**Kick-off: small motorized linear positioning stage**

Electronics plants that run their own inspection machines need a small motorized linear positioning stage for cameras, probes and workpieces. Their own fitters repair it. They want to change a motor or open the sensors on the machine without losing the home position. We ship the stage without a motor, because the plants stock one.

**Performance**
- Table 60 x 70 mm, travel 30 mm, speed 25 mm/s, axis level.
- Payload 10 kg (98 N) centred on the table; thrust 29.4 N.
- One controller step is 0.72 degrees of motor shaft and must move the table 2 µm. Lost motion at reversal: 1 µm at most.
- A limit signal at each end and a home signal, from the controller's 24 V. A broken lead must read as tripped.
- An overrun at full speed into either end must do no damage.
- Moves are mostly short, in clean, dry rooms. A full stroke can be run at each shift start.

**What it must fit**
- Motor: 40 mm servo frame, 30 mm pilot, four M4 on a 46 mm circle, shaft 8 x 25 mm, 50 W, 0.16 N m, 3,000 rpm, rotor inertia 0.03 kg cm². Its driver can limit torque. The plant fits its own coupling and finger guard.
- Machine plate: four M4 bolts on a 50 mm square, reached from above. Plates can be ground to the flatness you ask for. The motor end may hang over the edge, up to 5 mm below the mounting face.
- Table top: eight M4 round a 50 mm square and eight M3 round a 32 mm square.
- Without motor: length 150 mm at most with the table at either end of its travel, width 85 mm, table top 35 mm above the plate. Mass 0.9 kg at most, since one stage often rides on another.

**Business**
We will build 600 a year at no more than €500 each. We are a precision machining shop. Dedicated tooling is limited to €5,000, and one fitter has two hours to build and test each stage.

---

**1. What the numbers ask of the drive**
- A step of 0.72 degrees is 1/500 turn, so 2 µm means 1 mm per turn. A 2 mm lead would give 4 µm. At 25 mm/s the motor turns at 1,500 rpm, half its rated speed, so no gearing is needed.
- Thrust needs 29.4 N x 1 mm / (2π x 0.9) = 0.005 N m. The motor's full 0.16 N m would push with about 900 N, so the driver must be limited to 0.03 N m, which pushes with 170 N.

**2. Getting table, guide and screw under 35 mm**
- The screw runs between the rails, 16 mm above the plate, and the table top lies at 30 mm. Rails stacked above the screw would add their 12.5 mm and reach about 42.5 mm.
- The 40 mm motor flange then hangs 4 mm below the mounting face, which the plate edge allows. Raising the axis would hide it, but lift the table to 34 mm.
- The motor sits in line. Beside the 60 mm stage its flange would make 100 mm, against 85 mm allowed.

**3. A guide without play or adjustment**
- Bought rails and carriages are the alternative. Two 17 mm wide carriages leave 26 mm of the 60 mm width, exactly the width of the nut's flange. Narrower ones fit, but the fitter must align two rails on every stage.
- Instead, grooves are ground straight into base and table. Two rows of thirteen 3 mm balls run between the rails' outer faces and the table's skirts. Each groove is a gothic arch of R1.56, so a ball touches at four points and carries load in every direction across the travel.
- The tracks are 0.005 mm narrower than the balls, and balls are selected by size, so there is no gib to set. I estimate 16 N of preload at each contact, and 7 N at the worst on a plate 0.005 mm out of flat.
- The worst payload case is a cage that has crept to the end screws, where the table's centre stands 9.8 mm from that of the balls. With the thrust taken at the table top, 14 mm above the screw, the outermost ball carries 98/26 + (98 x 9.8 + 29.4 x 14) x 24/5,824 = 9.4 N, or 6.7 N at a contact. That is too near the lowest preload to rely on an estimate.
- Base and table are bearing steel 100Cr6, hardened at the raceways and nickel plated against rust.

**4. Keeping the balls in**
- Recirculation needs return channels and end caps. Over 30 mm a caged row can simply roll half as far as the table. Against the stop its outer ball reaches 8.25 + 24 + 1.5 = 33.75 mm, inside the 35 mm groove.
- Truss-head screws at the groove ends catch the balls. Nothing gears the cages to the table, so they can creep. Pushing both back with a full stroke takes an estimated 85 N of thrust, which the driver limit allows.

**5. Turning the screw without lost motion**
- A plain sliding nut needs either play or a spring that adds friction. I take a ground 8 x 1 ball screw, preloaded to no axial play.
- A back-to-back pair of 5 x 13 x 4 angular-contact bearings, 25 degrees and 60 N preload, holds it. I estimate 0.5 to 0.8 µm of lost motion.
- The pair sits in a bracket whose nose enters the base's channel under the table. Outside the base, those 14 mm would bring the length to 149 mm.
- The cost limit decides the far end: it stays free. Held rigidly, the 59.5 mm overhang would first bend near 1,400 Hz. Even with the bearings' own give it stays far above 25 turns a second, so a second bearing is not worth its price.

**6. A motor that the plant can change**
- A separate adapter carries the motor face. It seats on two dowels, one in a hole and one in a slot, so any adapter fits any bracket.
- A 12 mm window in the bracket opens to the coupling when the table stands at the free end. If the motor is dead, a 3 mm key in the screw's free end winds the table there. The coupling may be 16 mm across there and 24 mm long.
- A guard bowed to 9 mm radius reaches 25 mm high. The table is relieved underneath to 25.5 mm.
- Bracket and adapter are aluminium 6061-T6. Steel would add about 160 g and break the 0.9 kg limit.

**7. Surviving an overrun**
- A rubber buffer under the nut block meets the bracket, or a rib in the channel, 1.5 mm beyond the stroke.
- The rotor holds ½ x 3e-6 x 157² = 37 mJ, and the payload 3 mJ. At 420 N/mm the peak is 170 + √(170² + 2 x 420 x 40) = 420 N, about half of what I expect the bearings to bear.
- The force acts 8.75 mm below the screw. The block's two M2.5 screws lie 3 mm from its nearer edge: 3.68 N m / (2 x 3 mm) = 610 N each, or 180 MPa.

**8. Sensing from outside**
- Three photo-interrupters sit in a case on the base's side, and the table carries only a bent flag. No cable moves.
- The limits trip 0.7 mm outside the stroke, 0.8 mm before the buffer. Each output must conduct while its beam is free, so that a broken lead reads as tripped.
- The lid faces outward, so the case stays in place when it is opened.

**Making 600 a year**
- Base and table: milled soft, drilled, hardened at the raceways, ground, plated.
- Ball cages: moulded in acetal. At 1,200 cages with 13 snap-in pockets each, this is where tooling money goes.
- Buffer: NBR sheet, cut on a steel-rule die.
- Bracket, adapter and sensor case: milled 6061-T6. Castings would each need a tool.
- Nut block and bearing retainer: milled stainless 303. Spacer and locknut: turned 303. Set pad: turned brass.
- Flag and lid: laser-cut stainless 304; the flag is also bent.
- Sensor board: FR4, reflowed.
- Bought: ball screw and nut, bearings, balls, interrupters, connectors, gland, cable, label, screws and dowels.

**Assembly**
1. Snap the balls into the cages, grease them, lay the rows in the rails and slide the table on. Fit the eight end screws.
2. Put block and buffer on the ball nut, with the nut screws loose.
3. Fit bearings and retainer to the bracket. Pass the screw through, then add spacer, locknut, brass pad and set screw.
4. Slide this unit into the channel up to its shoulder and screw it from below.
5. Run the nut to the bracket so that it centres, then tighten the table screws and the nut screws.
6. Add dowels, adapter, flag and the closed sensor unit. Set the flag.

For mounting, the table is run to each end to uncover the M4 bolts.

**Check against the brief**
- Table and travel: met; 60 x 70 mm, and 33 mm between buffer contacts for 30 mm of stroke.
- Speed and step: met; 1,500 rpm and 2 µm.
- Thrust: met; 29.4 N against 170 N.
- Payload: to be tested with a centred load, since the worst contact gives up 6.7 N of a preload that I only estimate at 7 N. If it comes loose, larger balls must be selected.
- Lost motion: to be tested on the first stage.
- Overrun: not met yet. At the rib only 2 mm of the buffer's 2.5 mm thickness meets, and it gives 1.21 mm, past the 1.2 mm allowed, even without the coupling's inertia. The buffer must be made thicker or stiffer, then tested.
- Signals: two limits and home are fitted; the board's circuit is still to be designed, and tested at 24 V and with a broken lead.
- Motor face, plate bolts and table holes: met, on the given patterns, with a coupling of 16 mm at most in the bracket.
- Length: met, 135 mm of 150. Width: met, 73 mm of 85. Table height: met, 30 mm of 35. Flange below the plate: met, 4 mm of 5.
- Mass: met, about 780 g of 900. Where one stage rides on another, the lower table's top must be as flat as the plate; that tolerance is still to be set.
- Motor and sensor service: met; neither job moves the flag or the sensor case. Changing the bearings means unbolting the stage, since the bracket's screws come from below.
- Build cost and tooling: not costed; both must be priced against €500 and €5,000 before release. The free screw end, the ground-in guide and pieces cut from stock serve them.
- Two hours' assembly: to be tested.

I accept four conditions of use: a driver limited to 0.03 N m, a plate flat within 0.005 mm, a full stroke now and then for the cages, and clean air, since guide and screw are open.

design.py (build123d, millimetres) builds the pieces and their assembly, and ends with product, the parts list, where each made piece names the folder of its shop programs. Its other words: bodies: what moves as one, the first standing still; joins: how the copies of a body hold; joints: a tree, each at 0 in the pose drawn; stops: copies that meet at the end of a range; couples: gears, screws, belts and cables; cables: drawn only; order: each copy with the way it comes from, and how far; show: about six seconds of the product at work; stands: false if it is held, hung or bolted down; mounted: what a wall, door or bench holds; planet: wheels on a carrier; carries: the load of its use; yearly: how many are made in a year; spec: the ratings, loads, sizes and flows of such a product; tools: tool points with their payload; unit: two parts of one bought reducer or screw; tolerances: datums, sizes and fits that matter, by piece. Part 1 of 2:

FILE: design.py
"""Ball-guide linear stage: 60 x 70 table, 30 mm travel, 8 x 1 ball screw, limit and home sensors.

It is a bare axis, without motor and coupling: the flange is empty and the screw's end lies open in the bracket's window.
The flange takes the user's 40 mm servo motor (50 W, 0.16 N m), which turns the screw 1:1: 25 mm/s at 1,500 rpm, 2 microns for 0.72 degrees.
The rated thrust of 29.4 N needs 0.005 N m. The driver must be limited to 0.03 N m, which pushes with 170 N.
An overrun at 1,500 rpm also brings the rotor's 37 mJ into the buffer (420 N/mm), which stops it in 1 mm with 415 N, half of what the bearings bear.
The mounting face must be flat within 0.005. A full stroke now and then sets the ball cages back to their middle.
X runs along the travel, away from the flange. Heights count from the mounting face.
"""
import math
from functools import cache

from build123d import *


# Travel
STROKE = 30
OVERTRAVEL = 1.5  # from each end of the stroke until the buffer meets its stop
BUFFER_GIVE = 1.2  # everything that moves has room for so much more
HALF_RUN = STROKE / 2 + OVERTRAVEL
TABLE_X = -4.5
AXIS_Z = 16  # height of the ball screw
WIDTH = 60
EDGE = 0.4  # chamfer on outer edges
CORNER = 0.6  # chamfer on upright corners
INSIDE_R = 1  # inside corners of the hardened pieces

# Metric threads and their screws
PITCH = {2: 0.4, 2.5: 0.45, 3: 0.5, 4: 0.7, 5: 0.5, 8: 1}  # M5 and M8 are fine threads
CLEAR = {2: 2.4, 2.5: 2.9, 3: 3.4, 4: 4.5}
COUNTERBORE = {2.5: 5.4, 3: 6, 4: 8}
CAP_HEAD = {2: (3.8, 2, 1.5), 2.5: (4.5, 2.5, 2), 3: (5.5, 3, 2.5)}  # ISO 4762: diameter, height, key
MOUTH = 0.3  # how far a tapped hole's chamfer stands outside its thread
LEAD_IN = 0.3
POINT_ANGLE = 140
REAM_STOCK, REAM_RUNOUT = 0.2, 0.8  # a reamed hole's pilot: so much narrower, and so much deeper

# Ball guide
BALL_D = 3
# The balls are chosen by size, with the base bolted flat. Rails and skirts yield to most of the oversize:
# each contact then bears 16 N (1.1 GPa), 7 to 25 N on a face that is 0.005 out of flat, and 7 N unbolted
PRELOAD = 0.005  # each track is so much narrower than its balls
TRACK_W = BALL_D - PRELOAD
BALL_Y, BALL_Z = 21, 19.5
GUIDE_GAP = 1  # between rail and skirt
ARCH_R = 0.52 * BALL_D  # each raceway is a gothic arch: two arcs that touch the ball at 45 degrees
RACE_LEAD = 1  # length of the taper at each mouth, over which the balls roll into their preload
BALLS, BALL_PITCH = 13, 4  # in each row
CAGE_L, CAGE_H, CAGE_T, CAGE_R, CAGE_FILLET = 54, 5, 0.8, 1, 0.25
CAGE_RIB_W, CAGE_RIB_T, CAGE_POCKET = 2, 1.4, 3.1
CAGE_MOUTH = 2.9  # between the lips of a pocket, so the balls snap in and stay
LIP_W, LIP_TAPER = 1.1, 3  # the lips of the two faces are staggered, so that the mould has no undercut
END_OFFSET, END_HEAD_D, END_HEAD_H = 3.8, 5.7, 1.5  # M2.5 truss heads at both ends of each raceway reach 0.55 over its balls and keep them in
END_THREAD = 4.8

# Base
BASE_X0, BASE_X1 = -40, 35
BASE_H, FLOOR_Z, RAIL_Z = 10, 5, 22.5
CHANNEL_W = 30
RAIL_Y = BALL_Y - GUIDE_GAP / 2
MOUNT_PITCH = 50  # four M4 bolts, the same square as the table's holes
MOUNT_SINK, MOUNT_SINK_R = 4.5, 0.5
LOCATOR_D = 4  # a dowel hole between the bolts on each side
LABEL_L, LABEL_H, LABEL_T, LABEL_X, LABEL_Z = 20, 5, 0.1, -12, 3.5

# Table
TABLE_L = 70
TOP_Z, SKIRT_Z = 30, 16.5
UNDER_Z = 24.5
SKIRT_Y = BALL_Y + GUIDE_GAP / 2
GROOVE_Y, GROOVE_W, GROOVE_DEPTH = 11, 4, 0.5
M3_PITCH = 32
GUARD_L, GUARD_W, GUARD_DEPTH = 14, 26, 1  # relief underneath, which passes over the coupling, its bowed guard and the guard's screws
RELIEF_R = 4.5  # corners of the pockets in base and table
M4_THREAD = 6  # blind, in the skirts
NUT_X, NUT_SCREW_PITCH = -1.5, 16
NUT_SCREW_SINK = 3

# Ball screw, 8 x 1 right-handed, and its flanged nut
SCREW_D, LEAD, TRACK_R, TRACK_DEPTH = 8, 1, 0.4, 0.35
SCREW_X0, SCREW_X1 = -48, 32.5
INPUT_D, INPUT_L = 4, 6  # the coupling's seat
INPUT_FLAT, INPUT_FLAT_L = 0.4, 5  # for the coupling's set screw
HOLD_KEY, HOLD_DEPTH = 3, 3  # hexagon socket in the free end, to hold the screw against the locknut
NECK_D, NECK_L, LOCK_THREAD_L = 7, 3, 6.5
NUT_D, NUT_BORE, NUT_FLANGE_D, NUT_FLANGE_T, NUT_FLATS, NUT_PCD = 13, 8.1, 26, 4, 15, 20

# Nut block
BLOCK_X, BLOCK_L, BLOCK_THREAD, NUT_THREAD = 1.5, 12, 4.3, 5
BLOCK_BORE = NUT_D + 0.2  # the nut finds the screw's height in it before its flange is tightened
BLOCK_TOP, BLOCK_BOTTOM = UNDER_Z - AXIS_Z, -NUT_FLATS / 2

# Bearing bracket: its origin lies on the screw's axis, at the end of the base
FORK_L, FORK_W, FORK_TOP, FORK_CHAMFER = 13.5, 38, 7, 1.5
FORK_BOTTOM, FORK_BEVEL = -10.5, 2.5
WINDOW_W = 12
POCKET_R = 2.5  # corners of milled pockets
RECESS_W, RECESS_DEPTH = 24, 0.5
COVER_HOLE_X, COVER_HOLE_PITCH = -7, 18  # two M2 x 2.5 pan heads for the user's coupling guard: sheet 0.5, bowed to R8.5 inside
COVER_THREAD = 2.4  # screws go 2 deep at most
# The coupling, bored 4 and 8 and up to 24 long, is 16 across at most in the bracket; its motor hub, in the adapter, may be 21.
# It is fixed on the motor's shaft first, and on the screw through the window
COUPLING_BORE, COUPLING_BORE_X = 17, 3.5
# The nose is a pilot between the channel's ground walls, and the fork's shoulder on the base's ground end sets the screw parallel to the rails
NOSE_L, NOSE_W, NOSE_TOP, NOSE_BOTTOM = 14, CHANNEL_W - 0.03, 8, FLOOR_Z - AXIS_Z
NOSE_BEVEL, NOSE_FIT_TOP, NOSE_TOP_W = 1.3, -2, 24  # it narrows to pass the rails' end screws
NOTCH_Y, NOTCH_Z, NOTCH_R, NOTCH_DEPTH = 14, 0, 3.2, 2  # room for their heads in the shoulder
FOOT_XS, FOOT_PITCH, FOOT_SINK, FOOT_THREAD = (3.5, 10.5), 23, 3.4, 7.2  # four M3 from below

# Buffer: it is stretched over a lug under the nut block, and meets the bracket's nose at one end and a rib across the channel at the other
BUFFER_PAD, BUFFER_W, BUFFER_T, BUFFER_R, BUFFER_STRETCH = 5.5, 26, 2.5, 2.5, 0.2
LUG_L, LUG_W, LUG_H, LUG_R = 3.5, 20, 2.8, 1
BUFFER_L = LUG_L + 2 * BUFFER_PAD
LUG_X = BASE_X0 + NOSE_L + HALF_RUN + BUFFER_L / 2  # from the middle of the table
STOP_X, STOP_L, STOP_Z = LUG_X + BUFFER_L / 2 + HALF_RUN, 3, 8

# Fixed bearing: a 719/5 pair with retainer, spacer and locknut
BEARING_BORE, BEARING_D, BEARING_W, INNER_RING_D, OUTER_RING_BORE = 5, 13, 4, 7.6, 10.4
SHOULDER_BORE = 11
RETAINER_W, RETAINER_H, RETAINER_T, RETAINER_R = 22, 14.4, 2.5, 2
SPIGOT_D, SPIGOT_L = BEARING_D - 0.06, 1.7
RETAINER_GAP = 0.7  # off the bracket, so that the spigot still clamps a pair that is 0.5 under its width
RETAINER_PITCH, RETAINER_THREAD, SUNK_HEAD_D = (15, 9), 6.2, 4.5  # four countersunk M2
SEAT_DEPTH = 2 * BEARING_W + SPIGOT_L - RETAINER_GAP
BEARING_X = BASE_X0 + NOSE_L - SEAT_DEPTH
SHOULDER_X = BEARING_X + 2 * BEARING_W
RETAINER_X = SHOULDER_X + SPIGOT_L
SPACER_D, SPACER_BORE, SPACER_L = 7.5, 5.1, 2
LOCKNUT_L, LOCKNUT_FLATS, LOCKNUT_CHAMFER, SET_SCREW_D, SET_SCREW_L = 5, 11, 0.6, 2, 3
SET_PAD_D, SET_PAD_L = 1.5, 1  # brass, between the set screw and the fine thread
LOCKNUT_D = LOCKNUT_FLATS / math.cos(math.radians(30))

# Motor adapter: its origin lies on the screw's axis, in the face toward the bracket
ADAPTER_L, ADAPTER_TOP, ADAPTER_BOTTOM, ADAPTER_BORE = 30, 12, -7, 22
FLANGE, FLANGE_T, MOTOR_PCD = 40, 12, 46  # 40 mm servo frame: four M4 on a 46 circle
PILOT_D, PILOT_DEPTH = 30, 3  # 40 mm servo frame: pilot 30 H7
KEEL_W, KEEL_BOTTOM = 12, -12.5  # under the bore
ADAPTER_SCREW_PITCH, ADAPTER_SINK, ADAPTER_THREAD = 30, 16, 7
DOWEL_D, DOWEL_L, DOWEL_IN, DOWEL_PITCH, DOWEL_Z, DOWEL_HOLE = 2, 8, 5, 26, -4.5, 4  # slip fit, shut in between bracket and adapter
# The near dowel places the adapter. The far one only keeps it from turning, in a slot that takes up the scatter of their pitch
DOWEL_SLOT_BAND = 0.015  # each flank is milled within so much
DOWEL_SLOT_L, DOWEL_SLOT_W = 3, DOWEL_D + 2 * DOWEL_SLOT_BAND  # never narrower than the dowel

# Sensor flag, on the far side of the table
FLAG_T, FLAG_BEND_R, FLAG_W, FLAG_TAB, FLAG_REACH = 0.5, 0.5, 14, 4, 4.9
FLAG_SCREW_Z, FLAG_SCREW_PITCH, FLAG_PLATE_H, FLAG_R, FLAG_THREAD = 23.5, 8, 6, 1, 4.2
FLAG_SET = 0.6  # its slots let it be set so far each way, until both limits lie evenly about the stroke

# Sensor unit: case and board have their origin at the home sensor, X along the travel, Y up, Z toward the base
SENSOR_X, SENSOR_Z = 11, 13
LIMIT_MARGIN = 0.7  # each limit trips so far outside the stroke, and stays tripped however far the buffer gives
LIMIT_X = STROKE / 2 + LIMIT_MARGIN + FLAG_TAB / 2
SENSOR_XS = (-LIMIT_X, 0, LIMIT_X)
SENSOR_L, SENSOR_W, SENSOR_H, SLOT_W, SLOT_DEPTH = 4, 5, 4, 2, 2.8
BOARD_X0, BOARD_X1, BOARD_Y0, BOARD_Y1, BOARD_T, BOARD_R = -27, 21, -7, 5, 1, 2
BOARD_HOLES, BOARD_HOLE_D = [(way * LIMIT_X / 2, -4) for way in (-1, 1)], 2.2
SOCKET_X, SOCKET_Y, SOCKET_L, SOCKET_W, SOCKET_H = -26, -1.5, 4.3, 7, 2.9  # JST SH, five poles
LEAD_PLUG_L, LEAD_PLUG_W, LEAD_PLUG_H, LEAD_PLUG_IN, CORES, CORE_PITCH = 5, 5.6, 1.9, 3, 5, 1
LEAD_PLUG_GRIP = 0.04  # the socket is so much narrower, and holds by friction
# The case is shut toward the guide but for the flag's slit. Its lid is outside, so that it is opened without losing the home position
CASE_X0, CASE_X1, CASE_Y0, CASE_Y1, CASE_T = -38, BASE_X1 - SENSOR_X, -12.5, 7, 10
CASE_WALL, CASE_SEAT, CASE_RELIEF, CASE_CHAMFER = 1.2, 6.7, 1, 3
GLAND_WALL, GLAND_WALL_T = 5, 12.5
SLIT_L, SLIT_W = 2 * (HALF_RUN + BUFFER_GIVE + FLAG_SET) + FLAG_TAB + 1, 1.5
BOARD_GAP, POST_W, BAY_L, BAY_W = 0.3, 5, 8, 9
CASE_SCREW_PITCH, CASE_SCREW_Z, CASE_THREAD = 40, 3, 7
LID_X0, LID_Y1, LID_T, LID_R, LID_NOTCH = CASE_X0 + GLAND_WALL + 0.2, 6, 0.8, 0.5, 5
LID_SCREW_PITCH, LID_SCREW_Y, M2_THREAD = 26, -9.8, 4  # the thread also holds for the board's screws
GLAND_Y, GLAND_Z, GLAND_THREAD = -6, -6.5, 8  # the hexagon's corners clear the base at any angle
GLAND_AF, GLAND_HEX, GLAND_CAP_D, GLAND_L, GLAND_STUB = 11, 3, 10.5, 12, 5

# Cable
CABLE_D, PLUG_D = 4.5, 7
CORE_D, PLUG_L, PLUG_BOOT = 0.7, 24, 7
PLUG_X, PLUG_Y, PLUG_ANGLE = -86, 27, 70

RISER = FLANGE / 2 - AXIS_Z  # the flange reaches this far below the mounting face
STAGE = Pos(0, 0, RISER)
TABLE = STAGE * Pos(TABLE_X, 0, 0)
AXIS = STAGE * Pos(0, 0, AXIS_Z)
BRACKET = AXIS * Pos(BASE_X0, 0, 0)
ADAPTER = BRACKET * Pos(-FORK_L, 0, 0)
BLOCK = AXIS * Pos(TABLE_X + BLOCK_X, 0, 0)
CASE = STAGE * Location(Plane.XZ.offset(-WIDTH / 2)) * Pos(SENSOR_X, SENSOR_Z, 0)
BOARD = CASE * Pos(0, 0, -CASE_SEAT - BOARD_T)
UP, DOWN, FORE, AFT, FAR, NEAR = (0, 0, 1), (0, 0, -1), (1, 0, 0), (-1, 0, 0), (0, 1, 0), (0, -1, 0)
SIDES = (-1, 1)
ON_FLOOR = (Align.CENTER, Align.CENTER, Align.MIN)


def pair(pitch):
    return [side * pitch / 2 for side in SIDES]


def grid(pitch_a, pitch_b):
    return [(a, b) for a in pair(pitch_a) for b in pair(pitch_b)]


def ring(pitch):
    """Eight places round a square."""
    return [(i * pitch / 2, j * pitch / 2) for i in (-1, 0, 1) for j in (-1, 0, 1) if i or j]


def both_halves(right):
    return right + [(-a, b) for a, b in reversed(right)]


def facing(way, points):
    """Places on a face that looks that way."""
    return [Location(Plane(point, x_dir=FAR if way[0] else FORE, z_dir=way)) for point in points]


# Hole patterns, each in the coordinates of its piece
BOLT_HOLES, LOCATOR_HOLES = grid(MOUNT_PITCH, MOUNT_PITCH), [(0, y) for y in pair(MOUNT_PITCH)]
FOOT_HOLES = [(x, y) for x in FOOT_XS for y in pair(FOOT_PITCH)]
RAIL_END_HOLES = {way: [(x, side * (BALL_Y - END_OFFSET), BALL_Z) for side in SIDES] for way, x in ((AFT, BASE_X0), (FORE, BASE_X1))}
CASE_HOLES = [(SENSOR_X + x, WIDTH / 2, CASE_SCREW_Z) for x in pair(CASE_SCREW_PITCH)]
TABLE_END_HOLES = {way: [(way[0] * TABLE_L / 2, side * (BALL_Y + END_OFFSET), BALL_Z) for side in SIDES] for way in (AFT, FORE)}
FLAG_HOLES = [(SENSOR_X + x, WIDTH / 2, FLAG_SCREW_Z) for x in pair(FLAG_SCREW_PITCH)]
BLOCK_HOLES = [(NUT_X - BLOCK_X, y, BLOCK_TOP) for y in pair(NUT_SCREW_PITCH)]
LID_HOLES = [(x, LID_SCREW_Y) for x in pair(LID_SCREW_PITCH)]
MOTOR_HOLES = grid(*[MOTOR_PCD * math.cos(math.radians(45))] * 2)
BALL_XS = [(k - (BALLS - 1) / 2) * BALL_PITCH for k in range(BALLS)]

# Outlines and pockets
FORK_SECTION = both_halves([(FORK_W / 2 - FORK_BEVEL, FORK_BOTTOM), (FORK_W / 2, FORK_BOTTOM + FORK_BEVEL), (FORK_W / 2, FORK_TOP - FORK_CHAMFER), (FORK_W / 2 - FORK_CHAMFER, FORK_TOP)])
NOSE_SECTION = both_halves([(NOSE_W / 2 - NOSE_BEVEL, NOSE_BOTTOM), (NOSE_W / 2, NOSE_BOTTOM + NOSE_BEVEL), (NOSE_W / 2, NOSE_FIT_TOP), (NOSE_TOP_W / 2, NOSE_TOP)])
ADAPTER_SECTION = both_halves([(KEEL_W / 2, KEEL_BOTTOM), (FLANGE / 2, ADAPTER_BOTTOM), (FLANGE / 2, ADAPTER_TOP)])
ROOM_X0, ROOM_X1, ROOM_Y0, ROOM_Y1 = CASE_X0 + GLAND_WALL, BOARD_X1 + BOARD_GAP, BOARD_Y0 - BOARD_GAP, BOARD_Y1 + BOARD_GAP
POST_EDGES = [ROOM_X0, *(x + half for x, _ in BOARD_HOLES for half in pair(POST_W)), ROOM_X1]
ROOM_FLOOR = CASE_RELIEF + CASE_WALL
CASE_POCKETS = [  # x0, y0, x1, y1, floor: the board's room, three bays between its posts, the flag's way over them, and the cable bay
    (ROOM_X0, ROOM_Y0, ROOM_X1, ROOM_Y1, CASE_SEAT),
    *[(x0, ROOM_Y0, x1, ROOM_Y1, ROOM_FLOOR) for x0, x1 in zip(POST_EDGES[::2], POST_EDGES[1::2])],
    (ROOM_X0, BOARD_HOLES[0][1] + POST_W / 2, ROOM_X1, ROOM_Y1, ROOM_FLOOR),
    (ROOM_X0, GLAND_Y - BAY_W / 2, ROOM_X0 + BAY_L, GLAND_Y + BAY_W / 2, ROOM_FLOOR),
]


def tap_drill(size):
    return round(size - PITCH[size], 2)


def drill_depth(size, thread):
    """Full diameter of a blind tap hole: two pitches past its thread."""
    return thread + 2 * PITCH[size]


def point_length(d):
    return d / 2 / math.tan(math.radians(POINT_ANGLE / 2))


def turned(profile):
    """A solid of revolution about Z, from (radius, z) points."""
    with BuildPart() as solid:
        with BuildSketch(Plane.XZ):
            with BuildLine():
                Polyline(profile, close=True)
            make_face()
        revolve(axis=Axis.Z)
    return solid.part


@cache
def tapped(size, thread, through=False):
    """The room of a chamfered tapped hole, from z = 0 down."""
    r, core, deep = size / 2, tap_drill(size), drill_depth(size, thread)
    end = [(0, -thread)] if through else [(core / 2, -thread), (core / 2, -deep), (0, -deep - point_length(core))]
    return turned([(0, 0), (r + MOUTH, 0), (r, -MOUTH), (r, -thread), *end])


@cache
def bored(d, depth):
    """The room of a flat-bottomed seat with its lead-in, from z = 0 down."""
    return turned([(0, 0), (d / 2 + LEAD_IN, 0), (d / 2, -LEAD_IN), (d / 2, -depth), (0, -depth)])


@cache
def reamed(d, depth):
    """The room of a blind dowel hole, from z = 0 down."""
    pilot, deep = d - REAM_STOCK, depth + REAM_RUNOUT
    return turned([(0, 0), (d / 2 + LEAD_IN, 0), (d / 2, -LEAD_IN), (d / 2, -depth), (pilot / 2, -depth), (pilot / 2, -deep), (0, -deep - point_length(pilot))])


def raceways():
    """Section of both ball tracks: four arcs round each ball, each struck from a point beyond the ball's centre."""
    shift = (ARCH_R - TRACK_W / 2) * math.cos(math.radians(45))
    root = math.sqrt(ARCH_R ** 2 - shift ** 2) - shift
    with BuildSketch() as tracks:
        for y in pair(2 * BALL_Y):
            roots = [(y + root, BALL_Z), (y, BALL_Z + root), (y - root, BALL_Z), (y, BALL_Z - root)]
            with BuildLine():
                for start, end in zip(roots, roots[1:] + roots[:1]):
                    RadiusArc(start, end, -ARCH_R)
            make_face()
    return tracks.sketch


def race_mouth():
    """The room of a raceway's lead-in, from z = 0 down."""
    return turned([(0, 0), (TRACK_W / 2 + LEAD_IN, 0), (TRACK_W / 2 - LEAD_IN, -2 * RACE_LEAD), (0, -2 * RACE_LEAD)])


def race_ends(x0, x1):
    return [place for way, x in ((AFT, x0), (FORE, x1)) for place in facing(way, [(x, y, BALL_Z) for y in pair(2 * BALL_Y)])]


def open_pocket(length, width, depth):
    """The room of a pocket with round corners and a filleted floor, which stands on z = 0 and ends at x = 0."""
    with BuildPart() as pocket:
        with BuildSketch():
            RectangleRounded(length + 2 * RELIEF_R, width, RELIEF_R, align=(Align.MAX, Align.CENTER))
        extrude(amount=depth + INSIDE_R)
        fillet(pocket.faces().sort_by(Axis.Z)[0].edges(), INSIDE_R)
    return pocket.part


def make_base():
    with BuildPart() as base:
        # Plate
        with BuildSketch():
            with Locations(((BASE_X0 + BASE_X1) / 2, 0)):
                plate = Rectangle(BASE_X1 - BASE_X0, WIDTH)
            chamfer(plate.vertices(), CORNER)
        extrude(amount=BASE_H)
        chamfer(base.faces().sort_by(Axis.Z)[0].edges(), EDGE)
        with BuildSketch(Plane.YZ.offset(BASE_X0)):
            with Locations([(y, BASE_H) for y in pair(WIDTH)]):
                RegularPolygon(EDGE, 4)
        extrude(amount=BASE_X1 - BASE_X0, mode=Mode.SUBTRACT)
        # Two rails with their raceways, and the channel between them
        with BuildSketch(Plane.YZ.offset(BASE_X0)):
            with Locations((0, BASE_H)):
                Rectangle(2 * RAIL_Y, RAIL_Z - BASE_H, align=(Align.CENTER, Align.MIN))
            add(raceways(), mode=Mode.SUBTRACT)
        extrude(amount=BASE_X1 - BASE_X0)
        fillet([e for e in base.edges().filter_by(Axis.X).filter_by_position(Axis.Z, BASE_H, BASE_H) if abs(e.center().Y) < BALL_Y], INSIDE_R)
        with BuildSketch(Plane.YZ.offset(BASE_X0)):
            with Locations((0, STOP_Z)):
                Rectangle(CHANNEL_W, RAIL_Z, align=(Align.CENTER, Align.MIN))
        extrude(amount=BASE_X1 - BASE_X0, mode=Mode.SUBTRACT)
        chamfer(base.edges().group_by(Axis.Z)[-1], EDGE)
        with Locations(race_ends(BASE_X0, BASE_X1)):
            add(race_mouth(), mode=Mode.SUBTRACT)
        # The channel's floor, on each side of the stop rib
        with Locations(Pos(STOP_X, 0, FLOOR_Z), Pos(STOP_X + STOP_L, 0, FLOOR_Z) * Rot(0, 0, 180)):
            add(open_pocket(STOP_X - BASE_X0, CHANNEL_W, BASE_H - FLOOR_Z), mode=Mode.SUBTRACT)
        # Mounting bolts and locating dowels
        with Locations([(x, y, BASE_H - MOUNT_SINK) for x, y in BOLT_HOLES + LOCATOR_HOLES]):
            Cylinder(COUNTERBORE[4] / 2, MOUNT_SINK + INSIDE_R, align=ON_FLOOR, mode=Mode.SUBTRACT)
        fillet(base.edges().filter_by(GeomType.CIRCLE).filter_by(lambda e: e.radius == COUNTERBORE[4] / 2).group_by(Axis.Z)[0], MOUNT_SINK_R)
        with Locations(BOLT_HOLES):
            Hole(CLEAR[4] / 2)
        with Locations(LOCATOR_HOLES):
            Hole(LOCATOR_D / 2)
        # Screws of the bracket, the rail ends and the sensor case
        with Locations(facing(DOWN, [(BASE_X0 + x, y, 0) for x, y in FOOT_HOLES])):
            CounterBoreHole(CLEAR[3] / 2, COUNTERBORE[3] / 2, FOOT_SINK, FLOOR_Z)
        for way, holes in RAIL_END_HOLES.items():
            with Locations(facing(way, holes)):
                add(tapped(2.5, END_THREAD), mode=Mode.SUBTRACT)
        with Locations(facing(FAR, CASE_HOLES)):
            add(tapped(2.5, CASE_THREAD), mode=Mode.SUBTRACT)
    return base.part


def make_table():
    with BuildPart() as table:
        with BuildSketch(Plane.XY.offset(SKIRT_Z)):
            plate = Rectangle(TABLE_L, WIDTH)
            chamfer(plate.vertices(), CORNER)
        extrude(amount=TOP_Z - SKIRT_Z)
        chamfer(table.edges().filter_by(Plane.XY), EDGE)
        # Channel, raceways in the skirts, and the two grooves in the top
        with BuildSketch(Plane.YZ):
            with Locations((0, UNDER_Z)):
                RectangleRounded(2 * SKIRT_Y, UNDER_Z, INSIDE_R, align=(Align.CENTER, Align.MAX))
            add(raceways())
            with Locations([(side * GROOVE_Y, TOP_Z) for side in SIDES]):
                Rectangle(GROOVE_W, 2 * GROOVE_DEPTH)
        extrude(amount=TABLE_L / 2, both=True, mode=Mode.SUBTRACT)
        with Locations(race_ends(*pair(TABLE_L))):
            add(race_mouth(), mode=Mode.SUBTRACT)
        with Locations(facing(DOWN, [(GUARD_L - TABLE_L / 2, 0, UNDER_Z + GUARD_DEPTH)])):
            add(open_pocket(GUARD_L, GUARD_W, GUARD_DEPTH), mode=Mode.SUBTRACT)
        # The user's holes: M4 round a 50 square, M3 round a 32 square. Screws go 5.5 deep at most, 4.5 over the relief
        with Locations([(x, y, TOP_Z) for x, y in ring(MOUNT_PITCH) if y]):
            add(tapped(4, M4_THREAD), mode=Mode.SUBTRACT)
        with Locations([(x, 0, TOP_Z) for x in pair(MOUNT_PITCH)]):
            add(tapped(4, TOP_Z - UNDER_Z, through=True), mode=Mode.SUBTRACT)
        with Locations([(x, y, TOP_Z) for x, y in ring(M3_PITCH)]):
            add(tapped(3, TOP_Z - UNDER_Z, through=True), mode=Mode.SUBTRACT)
        # Screws of the nut block, the raceway ends and the flag
        with Locations([(NUT_X, y, TOP_Z) for y in pair(NUT_SCREW_PITCH)]):
            CounterBoreHole(CLEAR[2.5] / 2, COUNTERBORE[2.5] / 2, NUT_SCREW_SINK, TOP_Z - UNDER_Z)
        for way, holes in TABLE_END_HOLES.items():
            with Locations(facing(way, holes)):
                add(tapped(2.5, END_THREAD), mode=Mode.SUBTRACT)
        with Locations(facing(FAR, FLAG_HOLES)):
            add(tapped(2, FLAG_THREAD), mode=Mode.SUBTRACT)
    return table.part


def lip_lane():
    """The strip along a pocket in which its upper lips lie; the lower ones lie beside it."""
    with BuildPart() as lane:
        with BuildSketch(Plane.YZ):
            Trapezoid(LIP_W + CAGE_POCKET * math.tan(math.radians(LIP_TAPER)), CAGE_POCKET, 90 - LIP_TAPER)
        extrude(amount=BALL_PITCH / 2, both=True)
    return lane.part


def ball_pocket():
    """The room of a ball: a spherical seat behind each lip, and a straight way from it to the other face."""
    r, mouth, half = CAGE_POCKET / 2, CAGE_MOUTH / 2, CAGE_RIB_T / 2
    lip = (mouth, -math.sqrt(r ** 2 - mouth ** 2))
    with BuildPart() as seat:
        with BuildSketch(Plane.XZ):
            with BuildLine():
                Polyline((r, 0), (r, half), (0, half), (0, -half), (mouth, -half), lip)
                RadiusArc(lip, (r, 0), -r)
            make_face()
        revolve(axis=Axis.Z)
    with BuildPart() as pocket:
        add(seat.part, rotation=(180, 0, 0))
        add(lip_lane(), mode=Mode.INTERSECT)
        add(seat.part - lip_lane())
    return pocket.part


def make_ball_cage():
    with BuildPart() as cage:
        # A web that runs between rail and skirt, and a rib that reaches into both raceways
        with BuildSketch(Plane.YZ) as section:
            Rectangle(CAGE_H, CAGE_T)
            Rectangle(CAGE_RIB_W, CAGE_RIB_T)
            fillet(section.vertices().sort_by_distance((0, 0, 0))[:4], CAGE_FILLET)
        extrude(amount=CAGE_L / 2, both=True)
        fillet(cage.edges().filter_by(Axis.Z).sort_by_distance((0, 0, 0))[-4:], CAGE_R)
        with GridLocations(BALL_PITCH, 0, BALLS, 1):
            add(ball_pocket(), mode=Mode.SUBTRACT)
    return cage.part


def make_bearing_bracket():
    with BuildPart() as bracket:
        # Fork outside the base, nose inside its channel
        with BuildSketch(Plane.YZ):
            Polygon(*FORK_SECTION, align=None)
        extrude(amount=-FORK_L)
        with BuildSketch(Plane.YZ):
            Polygon(*NOSE_SECTION, align=None)
        extrude(amount=NOSE_L)
        chamfer(bracket.faces().sort_by(Axis.X)[-1].edges(), LEAD_IN)
        with BuildSketch(Plane.YZ):
            with Locations([(side * (NOTCH_Y + FORK_W / 2), NOTCH_Z + FORK_W / 2) for side in SIDES]):
                RectangleRounded(FORK_W, FORK_W, NOTCH_R)
        extrude(amount=-NOTCH_DEPTH, mode=Mode.SUBTRACT)
        # Bearing seat, shoulder and the coupling's room
        with Locations(facing(FORE, [(NOSE_L, 0, 0)])):
            add(bored(BEARING_D, SEAT_DEPTH), mode=Mode.SUBTRACT)
            Hole(SHOULDER_BORE / 2, NOSE_L)
        with Locations(facing(AFT, [(-FORK_L, 0, 0)])):
            add(bored(COUPLING_BORE, FORK_L + COUPLING_BORE_X), mode=Mode.SUBTRACT)
        # Window to the coupling and the locknut, in a shallow recess
        with BuildSketch():
            with Locations((COUPLING_BORE_X, 0)):
                RectangleRounded(2 * FORK_L, WINDOW_W, POCKET_R, align=(Align.MAX, Align.CENTER))
        extrude(amount=NOSE_TOP, mode=Mode.SUBTRACT)
        with BuildSketch(Plane.XY.offset(FORK_TOP)):
            RectangleRounded(2 * FORK_L, RECESS_W, POCKET_R, align=(Align.MAX, Align.CENTER))
        extrude(amount=-RECESS_DEPTH, mode=Mode.SUBTRACT)
        with Locations([(COVER_HOLE_X, y, FORK_TOP - RECESS_DEPTH) for y in pair(COVER_HOLE_PITCH)]):
            add(tapped(2, COVER_THREAD), mode=Mode.SUBTRACT)
        # Screws of the retainer, the base and the adapter; dowels
        with Locations(facing(FORE, [(NOSE_L, y, z) for y, z in grid(*RETAINER_PITCH)])):
            add(tapped(2, RETAINER_THREAD), mode=Mode.SUBTRACT)
        with Locations(facing(DOWN, [(x, y, NOSE_BOTTOM) for x, y in FOOT_HOLES])):
            add(tapped(3, FOOT_THREAD), mode=Mode.SUBTRACT)
        with Locations(facing(AFT, [(-FORK_L, y, 0) for y in pair(ADAPTER_SCREW_PITCH)])):
            add(tapped(3, ADAPTER_THREAD), mode=Mode.SUBTRACT)
        with Locations(facing(AFT, [(-FORK_L, y, DOWEL_Z) for y in pair(DOWEL_PITCH)])):
            add(reamed(DOWEL_D, DOWEL_IN), mode=Mode.SUBTRACT)
    return bracket.part


def make_motor_adapter():
    with BuildPart() as adapter:
        # Square flange, and the lower body in front of it
        with BuildSketch(Plane.YZ.offset(-ADAPTER_L)):
            square = Rectangle(FLANGE, FLANGE)
            chamfer(square.vertices(), EDGE)
        extrude(amount=FLANGE_T)
        with BuildSketch(Plane.YZ):
            Polygon(*ADAPTER_SECTION, align=None)
        extrude(amount=FLANGE_T - ADAPTER_L)
        chamfer(adapter.faces().sort_by(Axis.X)[-1].edges(), EDGE)
        chamfer(adapter.faces().sort_by(Axis.X)[0].edges(), EDGE)
        # Motor face and the coupling's room
        with Locations(facing(AFT, [(-ADAPTER_L, 0, 0)])):
            add(bored(PILOT_D, PILOT_DEPTH), mode=Mode.SUBTRACT)
            Hole(ADAPTER_BORE / 2, ADAPTER_L)
        with Locations(facing(AFT, [(-ADAPTER_L, y, z) for y, z in MOTOR_HOLES])):
            add(tapped(4, FLANGE_T, through=True), mode=Mode.SUBTRACT)
        # Screws and dowels to the bracket
        with Locations(facing(AFT, [(-ADAPTER_L, y, 0) for y in pair(ADAPTER_SCREW_PITCH)])):
            CounterBoreHole(CLEAR[3] / 2, COUNTERBORE[3] / 2, ADAPTER_SINK, ADAPTER_L)
        with Locations(facing(FORE, [(0, -DOWEL_PITCH / 2, DOWEL_Z)])):
            add(reamed(DOWEL_D, DOWEL_HOLE), mode=Mode.SUBTRACT)
        with BuildSketch(Plane.YZ):
            with Locations((DOWEL_PITCH / 2, DOWEL_Z)):
                SlotOverall(DOWEL_SLOT_L, DOWEL_SLOT_W)
        extrude(amount=-DOWEL_HOLE, mode=Mode.SUBTRACT)
        chamfer(adapter.edges(Select.LAST).group_by(Axis.X)[-1], LEAD_IN)
    return adapter.part


def make_bearing_retainer():
    with BuildPart() as retainer:
        with BuildSketch():
            RectangleRounded(RETAINER_W, RETAINER_H, RETAINER_R)
        extrude(amount=RETAINER_T)
        with BuildSketch():
            Circle(SPIGOT_D / 2)
        extrude(amount=-SPIGOT_L)
        Hole(SHOULDER_BORE / 2)
        with Locations([(x, y, RETAINER_T) for x, y in grid(*RETAINER_PITCH)]):
            CounterSinkHole(CLEAR[2] / 2, SUNK_HEAD_D / 2, RETAINER_T, 90)
    return retainer.part


def make_spacer():
    with BuildPart() as spacer:
        Cylinder(SPACER_D / 2, SPACER_L, align=ON_FLOOR)
        Hole(SPACER_BORE / 2)
    return spacer.part


def make_locknut():
    r, bore = LOCKNUT_D / 2, BEARING_BORE / 2
    with BuildPart() as nut:
        with BuildSketch():
            RegularPolygon(r, 6)
        extrude(amount=LOCKNUT_L)
        # M5 x 0.5, chamfered at both ends, inside and outside
        end = [(bore, MOUTH), (bore + MOUTH, 0), (r - LOCKNUT_CHAMFER, 0), (r + 1, LOCKNUT_CHAMFER + 1)]
        add(turned(end + [(a, LOCKNUT_L - z) for a, z in reversed(end)]), mode=Mode.INTERSECT)
        with Locations(facing(FAR, [(0, LOCKNUT_FLATS / 2, LOCKNUT_L / 2)])):
            Hole(SET_SCREW_D / 2, LOCKNUT_FLATS / 2)
    return nut.part


def make_set_pad():
    with BuildPart() as pad:
        Cylinder(SET_PAD_D / 2, SET_PAD_L, align=ON_FLOOR)
    return pad.part


def make_nut_block():
    with BuildPart() as block:
        with Locations((0, 0, BLOCK_BOTTOM)):
            Box(BLOCK_L, NUT_FLANGE_D, BLOCK_TOP - BLOCK_BOTTOM, align=ON_FLOOR)
        # Lug that carries the buffer
        with BuildSketch(Plane.XY.offset(BLOCK_BOTTOM)):
            with Locations((LUG_X - BLOCK_X, 0)):
                RectangleRounded(LUG_L, LUG_W, LUG_R)
        extrude(amount=-LUG_H)
        chamfer(block.faces().sort_by(Axis.Z)[0].edges(), LEAD_IN)
        with Locations(facing(FORE, [(BLOCK_L / 2, 0, 0)])):
            add(bored(BLOCK_BORE, BLOCK_L), mode=Mode.SUBTRACT)
        with Locations(facing(FORE, [(BLOCK_L / 2, y, 0) for y in pair(NUT_PCD)])):
            add(tapped(3, NUT_THREAD), mode=Mode.SUBTRACT)
        with Locations(BLOCK_HOLES):
            add(tapped(2.5, BLOCK_THREAD), mode=Mode.SUBTRACT)
    return block.part


def make_buffer():
    with BuildPart() as buffer:
        with BuildSketch():
            RectangleRounded(BUFFER_L, BUFFER_W, BUFFER_R)
            RectangleRounded(LUG_L - BUFFER_STRETCH, LUG_W - BUFFER_STRETCH, LUG_R, mode=Mode.SUBTRACT)
        extrude(amount=BUFFER_T)
    return buffer.part


def make_sensor_flag():
    """Z = 0 lies on the table's side; the tab's middle plane is y = 0."""
    screw_y, start = FLAG_SCREW_Z - SENSOR_Z, FLAG_T / 2 + FLAG_BEND_R
    with BuildPart() as flag:
        with BuildSketch():
            with Locations((0, screw_y)):
                RectangleRounded(FLAG_W, FLAG_PLATE_H, FLAG_R)
                with GridLocations(FLAG_SCREW_PITCH, 0, 2, 1):
                    SlotCenterToCenter(2 * FLAG_SET, CLEAR[2], mode=Mode.SUBTRACT)
            with Locations((0, start)):
                Rectangle(FLAG_TAB, screw_y - start, align=(Align.CENTER, Align.MIN))
        extrude(amount=FLAG_T)
        revolve(flag.faces().sort_by(Axis.Y)[0], Axis((0, start, FLAG_T + FLAG_BEND_R), AFT), 90)
        extrude(flag.faces().filter_by(Plane.XY).sort_by(Axis.Z)[-1], FLAG_REACH - FLAG_T - FLAG_BEND_R, dir=UP)
    return flag.part


def make_sensor_case():
    length, height = CASE_X1 - CASE_X0, CASE_Y1 - CASE_Y0
    with BuildPart() as case:
        with Locations((CASE_X0, CASE_Y0, -GLAND_WALL_T)):
            Box(length, height, GLAND_WALL_T, align=Align.MIN)
        chamfer(case.edges().filter_by(Axis.X).group_by(Axis.Y)[-1].sort_by(Axis.Z)[0], CASE_CHAMFER)
        # Seat of the lid, beyond the gland's wall
        with Locations((ROOM_X0, CASE_Y0, -GLAND_WALL_T)):
            Box(length, height, GLAND_WALL_T - CASE_T, align=Align.MIN, mode=Mode.SUBTRACT)
        # Above the base's side it stands back from table and flag
        with Locations((CASE_X0, BASE_H - SENSOR_Z, -CASE_RELIEF)):
            Box(length, height, CASE_RELIEF, align=Align.MIN, mode=Mode.SUBTRACT)
        for x0, y0, x1, y1, floor in CASE_POCKETS:
            with BuildSketch(Plane.XY.offset(-floor)):
                with Locations((x0, y0)):
                    RectangleRounded(x1 - x0, y1 - y0, POCKET_R, align=Align.MIN)
            extrude(amount=floor - CASE_T, mode=Mode.SUBTRACT)
        with BuildSketch():
            SlotOverall(SLIT_L, SLIT_W)
        extrude(amount=-ROOM_FLOOR, mode=Mode.SUBTRACT)
        # Screws of the board, the lid and the case; the gland
        with Locations(facing(DOWN, [(x, y, -CASE_SEAT) for x, y in BOARD_HOLES] + [(x, y, -CASE_T) for x, y in LID_HOLES])):
            add(tapped(2, M2_THREAD), mode=Mode.SUBTRACT)
        with Locations([(x, CASE_SCREW_Z - SENSOR_Z) for x in pair(CASE_SCREW_PITCH)]):
            Hole(CLEAR[2.5] / 2)
        with Locations(facing(AFT, [(CASE_X0, GLAND_Y, GLAND_Z)])):
            add(tapped(GLAND_THREAD, GLAND_WALL + POCKET_R, through=True), mode=Mode.SUBTRACT)
    return case.part


def make_sensor_lid():
    with BuildPart() as lid:
        with BuildSketch():
            with Locations((LID_X0, CASE_Y0)):
                RectangleRounded(CASE_X1 - LID_X0, LID_Y1 - CASE_Y0, LID_R, align=Align.MIN)
            # Notches round the heads of the case screws
            with Locations([(x, CASE_SCREW_Z - SENSOR_Z - LID_NOTCH / 2) for x in pair(CASE_SCREW_PITCH)]):
                SlotCenterToCenter(LID_NOTCH, LID_NOTCH, rotation=90, mode=Mode.SUBTRACT)
            with Locations(LID_HOLES):
                Circle(CLEAR[2] / 2, mode=Mode.SUBTRACT)
        extrude(amount=LID_T)
    return lid.part


def make_sensor_board():
    with BuildPart() as board:
        with BuildSketch():
            with Locations((BOARD_X0, BOARD_Y0)):
                RectangleRounded(BOARD_X1 - BOARD_X0, BOARD_Y1 - BOARD_Y0, BOARD_R, align=Align.MIN)
            with Locations(BOARD_HOLES):
                Circle(BOARD_HOLE_D / 2, mode=Mode.SUBTRACT)
        extrude(amount=BOARD_T)
    return board.part


# Bought parts


def make_ball_screw():
    """Along Z from the coupling's end."""
    shoulder, length = SHOULDER_X - SCREW_X0, SCREW_X1 - SCREW_X0
    r, journal, start = SCREW_D / 2, BEARING_BORE / 2, shoulder + NECK_L
    with BuildPart() as track:
        with BuildLine():
            turn = Helix(LEAD, LEAD, r - TRACK_DEPTH + TRACK_R)
        with BuildSketch(Plane.XZ):
            with Locations((r - TRACK_DEPTH + TRACK_R, 0)):
                Circle(TRACK_R)
        sweep(path=turn, is_frenet=True)
    with BuildPart() as screw:
        add(turned([(0, 0), (INPUT_D / 2 - LEAD_IN, 0), (INPUT_D / 2, LEAD_IN), (INPUT_D / 2, INPUT_L), (journal - LEAD_IN, INPUT_L), (journal, INPUT_L + LEAD_IN),
                    (journal, shoulder), (NECK_D / 2, shoulder), (NECK_D / 2, start), (r, start), (r, length), (0, length)]))
        with Locations([Pos(0, 0, start + k * LEAD) * Rot(0, 0, 90) for k in range(-1, round((length - start) / LEAD) + 1)]):
            add(track.part, mode=Mode.SUBTRACT)
        with Locations((0, INPUT_FLAT - INPUT_D / 2, 0)):
            Box(INPUT_D, INPUT_FLAT, INPUT_FLAT_L, align=(Align.CENTER, Align.MAX, Align.MIN), mode=Mode.SUBTRACT)
        with BuildSketch(Plane.XY.offset(length)):
            RegularPolygon(HOLD_KEY / 2, 6, major_radius=False)
        extrude(amount=-HOLD_DEPTH, mode=Mode.SUBTRACT)
    return screw.part


def make_ball_nut():
    """The flange stands on z = 0."""
    with BuildPart() as nut:
        with BuildSketch():
            Circle(NUT_FLANGE_D / 2)
            Rectangle(NUT_FLANGE_D + 1, NUT_FLATS, mode=Mode.INTERSECT)
            with GridLocations(NUT_PCD, 0, 2, 1):
                Circle(CLEAR[3] / 2, mode=Mode.SUBTRACT)
        extrude(amount=NUT_FLANGE_T)
        with BuildSketch():
            Circle(NUT_D / 2)
        extrude(amount=-BLOCK_L)
        chamfer(nut.faces().sort_by(Axis.Z)[0].edges(), LEAD_IN)
        Hole(NUT_BORE / 2)
    return nut.part


def make_inner_ring():
    with BuildPart() as inner:
        Cylinder(INNER_RING_D / 2, BEARING_W, align=ON_FLOOR)
        Hole(BEARING_BORE / 2)
    return inner.part


def make_outer_ring():
    """With its balls and cage, which reach in to the inner ring."""
    r, lip, inside = BEARING_D / 2, OUTER_RING_BORE / 2, INNER_RING_D / 2 + 0.05
    return turned([(lip, 0), (r, 0), (r, BEARING_W), (lip, BEARING_W), (lip, BEARING_W - LEAD_IN), (inside, BEARING_W - LEAD_IN), (inside, LEAD_IN), (lip, LEAD_IN)])


def make_guide_ball():
    with BuildPart() as ball:
        Sphere(BALL_D / 2)
    return ball.part


def socket_screw(head, size, length, key, socket):
    """A screw from its head's (radius, z) outline, with a hexagon socket that deep."""
    r, tip, top = size / 2, 0.12 * size, head[-1][1]
    with BuildPart() as screw:
        add(turned([(0, -length), (r - tip, -length), (r, tip - length), *head, (0, top)]))
        with BuildSketch(Plane.XY.offset(top)):
            RegularPolygon(key / 2, 6, major_radius=False)
        extrude(amount=-socket, mode=Mode.SUBTRACT)
    return screw.part


def make_cap_screw(size, length):
    """ISO 4762"""
    d, h, key = CAP_HEAD[size]
    return socket_screw([(size / 2, 0), (d / 2, 0), (d / 2, 0.9 * h), (d / 2 - 0.09 * h, h)], size, length, key, 0.55 * h)


def make_end_screw():
    """JIS B 1111 truss head, M2.5 x 4"""
    rim, crown = (END_HEAD_D / 2, 0.3), (0, END_HEAD_H)
    with BuildPart() as screw:
        with BuildSketch(Plane.XZ):
            with BuildLine():
                Polyline(crown, (0, -4), (0.95, -4), (1.25, -3.7), (1.25, 0), (END_HEAD_D / 2, 0), rim)
                TangentArc(crown, rim, tangent=(1, 0))
            make_face()
        revolve(axis=Axis.Z)
        with BuildSketch(Plane.XY.offset(END_HEAD_H)):
            Rectangle(2.5, 0.6)
            Rectangle(0.6, 2.5)
        extrude(amount=-1.1, mode=Mode.SUBTRACT)
    return screw.part


def make_retainer_screw():
    """ISO 10642 M2 x 8"""
    return socket_screw([(1, -1.24), (2.24, 0)], 2, 8, 1.3, 0.9)


def make_set_screw():
    """ISO 4026 M2 x 3"""
    return socket_screw([(SET_SCREW_D / 2, 0)], SET_SCREW_D, SET_SCREW_L, 0.9, 1.2)


def make_dowel():
    """ISO 2338 2 h8 x 8"""
    with BuildPart() as dowel:
        Cylinder(DOWEL_D / 2, DOWEL_L, align=ON_FLOOR)
        chamfer(dowel.edges().filter_by(GeomType.CIRCLE), 0.2)
    return dowel.part


def make_photo_interrupter():
    with BuildPart() as sensor:
        Box(SENSOR_L, SENSOR_W, SENSOR_H, align=ON_FLOOR)
        with Locations((0, 0, SENSOR_H - SLOT_DEPTH)):
            Box(SENSOR_L, SLOT_W, SLOT_DEPTH, align=ON_FLOOR, mode=Mode.SUBTRACT)
    return sensor.part


def make_lead_plug(width=LEAD_PLUG_W):
    """Its origin lies in the socket's mouth; two bevelled edges key it."""
    with BuildPart() as plug:
        with BuildSketch(Plane.YZ.offset(LEAD_PLUG_IN)):
            with Locations((0, SOCKET_H / 2)):
                section = Rectangle(width, LEAD_PLUG_H)
            chamfer(section.vertices().group_by(Axis.Y)[0], EDGE)
        extrude(amount=-LEAD_PLUG_L)
    return plug.part


def make_board_socket():
    with BuildPart() as socket:
        Box(SOCKET_L, SOCKET_W, SOCKET_H, align=(Align.MIN, Align.CENTER, Align.MIN))
        add(make_lead_plug(LEAD_PLUG_W - LEAD_PLUG_GRIP), mode=Mode.SUBTRACT)
    return socket.part


def make_cable_gland():
    """M8 x 1; the thread points to -z."""
    r = GLAND_CAP_D / 2
    with BuildPart() as gland:
        add(turned([(0, -GLAND_STUB), (GLAND_THREAD / 2, -GLAND_STUB), (GLAND_THREAD / 2, GLAND_HEX + 1), (r, GLAND_HEX + 1), (r, GLAND_L - 2), (r - 1.5, GLAND_L), (0, GLAND_L)]))
        with BuildSketch():
            RegularPolygon(GLAND_AF / 2, 6, major_radius=False)
        extrude(amount=GLAND_HEX)
        Hole(CABLE_D / 2)
    return gland.part


def make_cable_plug():
    """Along Z from the cable's entry: boot, body, coupling sleeve and keyed mouth."""
    r, sleeve = PLUG_D / 2, PLUG_L - PLUG_BOOT
    with BuildPart() as plug:
        add(turned([(0, 0), (CABLE_D / 2 + 0.4, 0), (r - 0.4, PLUG_BOOT), (r - 0.4, sleeve), (r, sleeve), (r, PLUG_L - 0.6), (r - 0.6, PLUG_L), (0, PLUG_L)]))
        with BuildSketch(Plane.XY.offset(PLUG_L)):
            Circle(r - 1.2)
            with Locations((0, r - 1.2)):
                Rectangle(1, 1, mode=Mode.SUBTRACT)
            with PolarLocations(1.4, CORES):
                Circle(0.25, mode=Mode.SUBTRACT)
        extrude(amount=-4, mode=Mode.SUBTRACT)
    return plug.part


def make_label():
    with BuildPart() as label:
        Box(LABEL_L, LABEL_H, LABEL_T, align=ON_FLOOR)
    return label.part


def on_axis(x, way=FORE):
    return AXIS * facing(way, [(x, 0, 0)])[0]

LOCKNUT = on_axis(BEARING_X - SPACER_L - LOCKNUT_L)
SET_PAD = LOCKNUT * facing(FAR, [(0, BEARING_BORE / 2, LOCKNUT_L / 2)])[0]
CAGES = [STAGE * Pos(TABLE_X / 2, side * BALL_Y, BALL_Z) * Location(Plane.XZ) for side in SIDES]
SOCKET = BOARD * Pos(SOCKET_X, SOCKET_Y, BOARD_T)
GLAND = CASE * facing(AFT, [(CASE_X0, GLAND_Y, GLAND_Z)])[0]
PLUG = Pos(PLUG_X, PLUG_Y, PLUG_D / 2) * Rot(0, 0, PLUG_ANGLE) * Rot(0, 90, 0)

if __name__ == "__main__":
    ball, cage, end_screw, sensor = make_guide_ball(), make_ball_cage(), make_end_screw(), make_photo_interrupter()
    inner_ring, outer_ring, dowel, retainer_screw = make_inner_ring(), make_outer_ring(), make_dowel(), make_retainer_screw()
    m2x4, m25x6, m25x16 = make_cap_screw(2, 4), make_cap_screw(2.5, 6), make_cap_screw(2.5, 16)
    m3x8, m3x20 = make_cap_screw(3, 8), make_cap_screw(3, 20)
    assembly = Compound(children=[
        STAGE * make_base(),  # Base-1
        TABLE * make_table(),  # Table-1
        *[place * cage for place in CAGES],  # Ball cage
        *[place * Pos(x, 0, 0) * ball for place in CAGES for x in BALL_XS],  # Guide ball
        *[STAGE * place * end_screw for way, holes in RAIL_END_HOLES.items() for place in facing(way, holes)],  # End screw
        *[TABLE * place * end_screw for way, holes in TABLE_END_HOLES.items() for place in facing(way, holes)],  # End screw
        BRACKET * make_bearing_bracket(),  # Bearing bracket-1
        *[STAGE * place * m3x8 for place in facing(DOWN, [(BASE_X0 + x, y, FOOT_SINK) for x, y in FOOT_HOLES])],  # Bracket screw
        *[on_axis(BEARING_X + k * BEARING_W) * outer_ring for k in range(2)],  # Bearing outer ring
        *[on_axis(BEARING_X + k * BEARING_W) * inner_ring for k in range(2)],  # Bearing inner ring
        on_axis(RETAINER_X) * make_bearing_retainer(),  # Bearing retainer-1
        *[on_axis(RETAINER_X + RETAINER_T) * Pos(x, y, 0) * retainer_screw for x, y in grid(*RETAINER_PITCH)],  # Retainer screw
        on_axis(SCREW_X0) * make_ball_screw(),  # Ball screw-1
        on_axis(BEARING_X - SPACER_L) * make_spacer(),  # Spacer-1
        LOCKNUT * make_locknut(),  # Locknut-1
        SET_PAD * make_set_pad(),  # Set pad-1
        SET_PAD * Pos(0, 0, SET_PAD_L + SET_SCREW_L) * make_set_screw(),  # Set screw-1
        BLOCK * make_nut_block(),  # Nut block-1
        BLOCK * Pos(LUG_X - BLOCK_X, 0, BLOCK_BOTTOM - BUFFER_T) * make_buffer(),  # Buffer-1
        BLOCK * facing(FORE, [(BLOCK_L / 2, 0, 0)])[0] * make_ball_nut(),  # Ball nut-1
        *[BLOCK * place * m3x8 for place in facing(FORE, [(BLOCK_L / 2 + NUT_FLANGE_T, y, 0) for y in pair(NUT_PCD)])],  # Nut screw
        *[TABLE * Pos(NUT_X, y, TOP_Z - NUT_SCREW_SINK) * m25x6 for y in pair(NUT_SCREW_PITCH)],  # Table screw
        ADAPTER * make_motor_adapter(),  # Motor adapter-1
        *[ADAPTER * place * dowel for place in facing(AFT, [(DOWEL_IN, y, DOWEL_Z) for y in pair(DOWEL_PITCH)])],  # Dowel
        *[ADAPTER * place * m3x20 for place in facing(AFT, [(ADAPTER_SINK - ADAPTER_L, y, 0) for y in pair(ADAPTER_SCREW_PITCH)])],  # Adapter screw
        TABLE * Location(Plane((SENSOR_X, WIDTH / 2, SENSOR_Z), x_dir=AFT, z_dir=FAR)) * make_sensor_flag(),  # Sensor flag-1
        *[TABLE * place * Pos(0, 0, FLAG_T) * m2x4 for place in facing(FAR, FLAG_HOLES)],  # Flag screw
        CASE * make_sensor_case(),  # Sensor case-1
        *[STAGE * place * Pos(0, 0, CASE_T) * m25x16 for place in facing(FAR, CASE_HOLES)],  # Case screw
        BOARD * make_sensor_board(),  # Sensor board-1
        *[BOARD * place * m2x4 for place in facing(DOWN, [(x, y, 0) for x, y in BOARD_HOLES])],  # Board screw
        CASE * Pos(0, 0, -CASE_T - LID_T) * make_sensor_lid(),  # Sensor lid-1
        *[CASE * place * m2x4 for place in facing(DOWN, [(x, y, -CASE_T - LID_T) for x, y in LID_HOLES])],  # Lid screw
        *[BOARD * Pos(x, 0, BOARD_T) * sensor for x in SENSOR_XS],  # Photo-interrupter
        SOCKET * make_board_socket(),  # Board socket-1
        SOCKET * make_lead_plug(),  # Lead plug-1
        GLAND * make_cable_gland(),  # Cable gland-1
        PLUG * make_cable_plug(),  # Cable plug-1
        STAGE * facing(NEAR, [(LABEL_X, -WIDTH / 2, LABEL_Z)])[0] * make_label(),  # Label-1
    ])


def copies(name, last, first=1):
    return [f"{name}-{k}" for k in range(first, last + 1)]


def spot(place, x=0, y=0, z=0):
    return list((place * Pos(x, y, z)).position)


def screw_angle(x):
    """How far the screw turns to bring the table to x."""
    return (TABLE_X - x) * 360 / LEAD


def step(names, way, travel):
    return {"put": names, "from": way, "travel": travel}


def filled_cage(k):
    return [f"Ball cage-{k}", *copies("Guide ball", k * BALLS, (k - 1) * BALLS + 1)]


def middle_ball(k):
    return filled_cage(k)[1 + BALLS // 2]


ROWS = [(1, "near"), (2, "far")]
BALL_TURN = math.degrees(0.5 / (BALL_D / 2 * math.cos(math.radians(45))))  # for each mm of the table
BEARING = "angular-contact ball bearing 719/5 AC, 5 x 13 x 4, contact angle 25 deg, pair matched back to back, preload 60 N"
BALL_SCREW = "ground ball screw 8 x 1, grade C3, with flanged nut, preloaded to no axial play"
PLUG_WAY = [math.cos(math.radians(PLUG_ANGLE)), math.sin(math.radians(PLUG_ANGLE)), 0]
JACKET_END = -GLAND_STUB + 1

product = {
    "name": "Ball-guide linear stage, 60 x 70, 30 mm travel, for a 40 mm servo motor",
    "yearly": 600,
    "pieces": {
        "Base": {"folder": "base", "material": "bearing steel 100Cr6", "finish": "nickel"},
        "Table": {"folder": "table", "material": "bearing steel 100Cr6", "finish": "nickel"},
        "Ball cage": {"folder": "ball_cage", "material": "acetal (POM)", "finish": "black plastic"},
        "Buffer": {"folder": "buffer", "material": "rubber NBR", "finish": "black rubber"},
        "Bearing bracket": {"folder": "bearing_bracket", "material": "aluminium 6061-T6", "finish": "aluminium"},
        "Motor adapter": {"folder": "motor_adapter", "material": "aluminium 6061-T6", "finish": "aluminium"},
        "Bearing retainer": {"folder": "bearing_retainer", "material": "stainless steel 303", "finish": "stainless steel"},
        "Spacer": {"folder": "spacer", "material": "stainless steel 303", "finish": "stainless steel"},
        "Locknut": {"folder": "locknut", "material": "stainless steel 303", "finish": "stainless steel"},
        "Set pad": {"folder": "set_pad", "material": "brass C360", "finish": "brass"},
        "Nut block": {"folder": "nut_block", "material": "stainless steel 303", "finish": "stainless steel"},
        "Sensor flag": {"folder": "sensor_flag", "material": "stainless steel 304", "finish": "stainless steel"},
        "Sensor case": {"folder": "sensor_case", "material": "aluminium 6061-T6", "finish": "aluminium"},
        "Sensor lid": {"folder": "sensor_lid", "material": "stainless steel 304", "finish": "stainless steel"},
        "Sensor board": {"folder": "sensor_board", "material": "FR4", "finish": "green"},
        "Ball screw": {"bought": BALL_SCREW, "material": "hardened steel", "finish": "steel", "grams": 24,
                       "threads": [{"male": True, "d": BEARING_BORE, "pitch": PITCH[BEARING_BORE], "from": [0, 0, INPUT_L], "to": [0, 0, INPUT_L + LOCK_THREAD_L]}]},
        "Ball nut": {"bought": BALL_SCREW, "material": "hardened steel", "finish": "steel", "grams": 17},
        "Bearing outer ring": {"bought": BEARING, "material": "bearing steel 100Cr6", "finish": "steel", "grams": 1.6},
        "Bearing inner ring": {"bought": BEARING, "material": "bearing steel 100Cr6", "finish": "steel", "grams": 0.7},
        "Guide ball": {"bought": "BALL 3"},
        "End screw": {"bought": "truss head screw JIS B 1111 M2.5 x 4, cross recess", "material": "stainless steel 304", "finish": "stainless steel", "grams": 0.3,
                      "threads": [{"male": True, "d": 2.5, "pitch": PITCH[2.5], "from": [0, 0, 0], "to": [0, 0, -4]}]},
        "Bracket screw": {"bought": "ISO4762 M3x8", "finish": "stainless steel"},
        "Nut screw": {"bought": "ISO4762 M3x8", "finish": "stainless steel"},
        "Adapter screw": {"bought": "ISO4762 M3x20", "finish": "stainless steel"},
        "Table screw": {"bought": "ISO4762 M2.5x6", "finish": "stainless steel"},
        "Case screw": {"bought": "ISO4762 M2.5x16", "finish": "stainless steel"},
        "Flag screw": {"bought": "ISO4762 M2x4", "finish": "stainless steel"},
        "Board screw": {"bought": "ISO4762 M2x4", "finish": "stainless steel"},
        "Lid screw": {"bought": "ISO4762 M2x4", "finish": "stainless steel"},
        "Retainer screw": {"bought": "ISO10642 M2x8", "finish": "stainless steel"},
        "Set screw": {"bought": "ISO4026 M2x3"},
        "Dowel": {"bought": "ISO2338 2x8"},
        "Photo-interrupter": {"bought": "slotted photo-interrupter, surface mount, 2 mm slot (EE-SX1108)", "material": "PPS-GF40", "finish": "black plastic", "grams": 0.1},
        "Board socket": {"bought": "JST SH socket, 5 poles, side entry, 1 A", "material": "PA6-GF30 V0", "finish": "ivory plastic", "grams": 0.1},
        "Lead plug": {"bought": "JST SH plug, 5 poles, 1 A", "material": "PBT-GF30 V0", "finish": "white plastic", "grams": 0.05},
        "Cable gland": {"bought": "nickel-plated brass cable gland M8 x 1, 11 across flats, for 3 to 5 mm", "material": "brass C360", "finish": "nickel", "grams": 6,
                        "threads": [{"male": True, "d": GLAND_THREAD, "pitch": PITCH[GLAND_THREAD], "from": [0, 0, 0], "to": [0, 0, -GLAND_STUB]}]},
        "Cable plug": {"bought": "round miniature cable plug, 5 poles, keyed, 30 V 1 A", "material": "PA6", "finish": "#b4b8aa plastic", "grams": 3},
        "Label": {"bought": "self-adhesive polyester label 20 x 5", "material": "PET", "finish": "white plastic", "grams": 0.02},
    },
    "bodies": {
        "base": ["Base-1"],
        "table": ["Table-1", "Nut block-1", "Buffer-1", "Ball nut-1", "Sensor flag-1", *copies("Nut screw", 2), *copies("Table screw", 2), *copies("Flag screw", 2), *copies("End screw", 8, 5)],
        "spindle": ["Ball screw-1", "Spacer-1", "Locknut-1", "Set pad-1", "Set screw-1", *copies("Bearing inner ring", 2)],
        **{f"{row} cage": [name for name in filled_cage(k) if name != middle_ball(k)] for k, row in ROWS},
        **{f"{row} ball": [middle_ball(k)] for k, row in ROWS},
    },
    "joins": [
        *[[name, "Sensor board-1", "solder"] for name in [*copies("Photo-interrupter", 3), "Board socket-1"]],
        ["Lead plug-1", "Board socket-1", "press"],  # a friction lock that a hand pulls apart
        ["Buffer-1", "Nut block-1", "press"],
        ["Label-1", "Base-1", "glue"],
    ],
    "joints": [
        {"name": "X", "type": "slide", "on": "base", "moves": "table", "at": spot(TABLE, z=BALL_Z), "axis": FORE, "range": [-HALF_RUN - TABLE_X, HALF_RUN - TABLE_X]},
        {"name": "screw", "type": "hinge", "on": "base", "moves": "spindle", "at": spot(AXIS, BEARING_X + BEARING_W), "axis": FORE, "range": [screw_angle(HALF_RUN), screw_angle(-HALF_RUN)]},
        *[{"name": f"{row} cage", "type": "slide", "on": "base", "moves": f"{row} cage", "at": spot(CAGES[k - 1]), "axis": FORE,
           "range": [(side * HALF_RUN - TABLE_X) / 2 for side in SIDES]} for k, row in ROWS],
        *[{"name": f"{row} ball", "type": "hinge", "on": f"{row} cage", "moves": f"{row} ball", "at": spot(CAGES[k - 1]), "axis": UP} for k, row in ROWS],
    ],
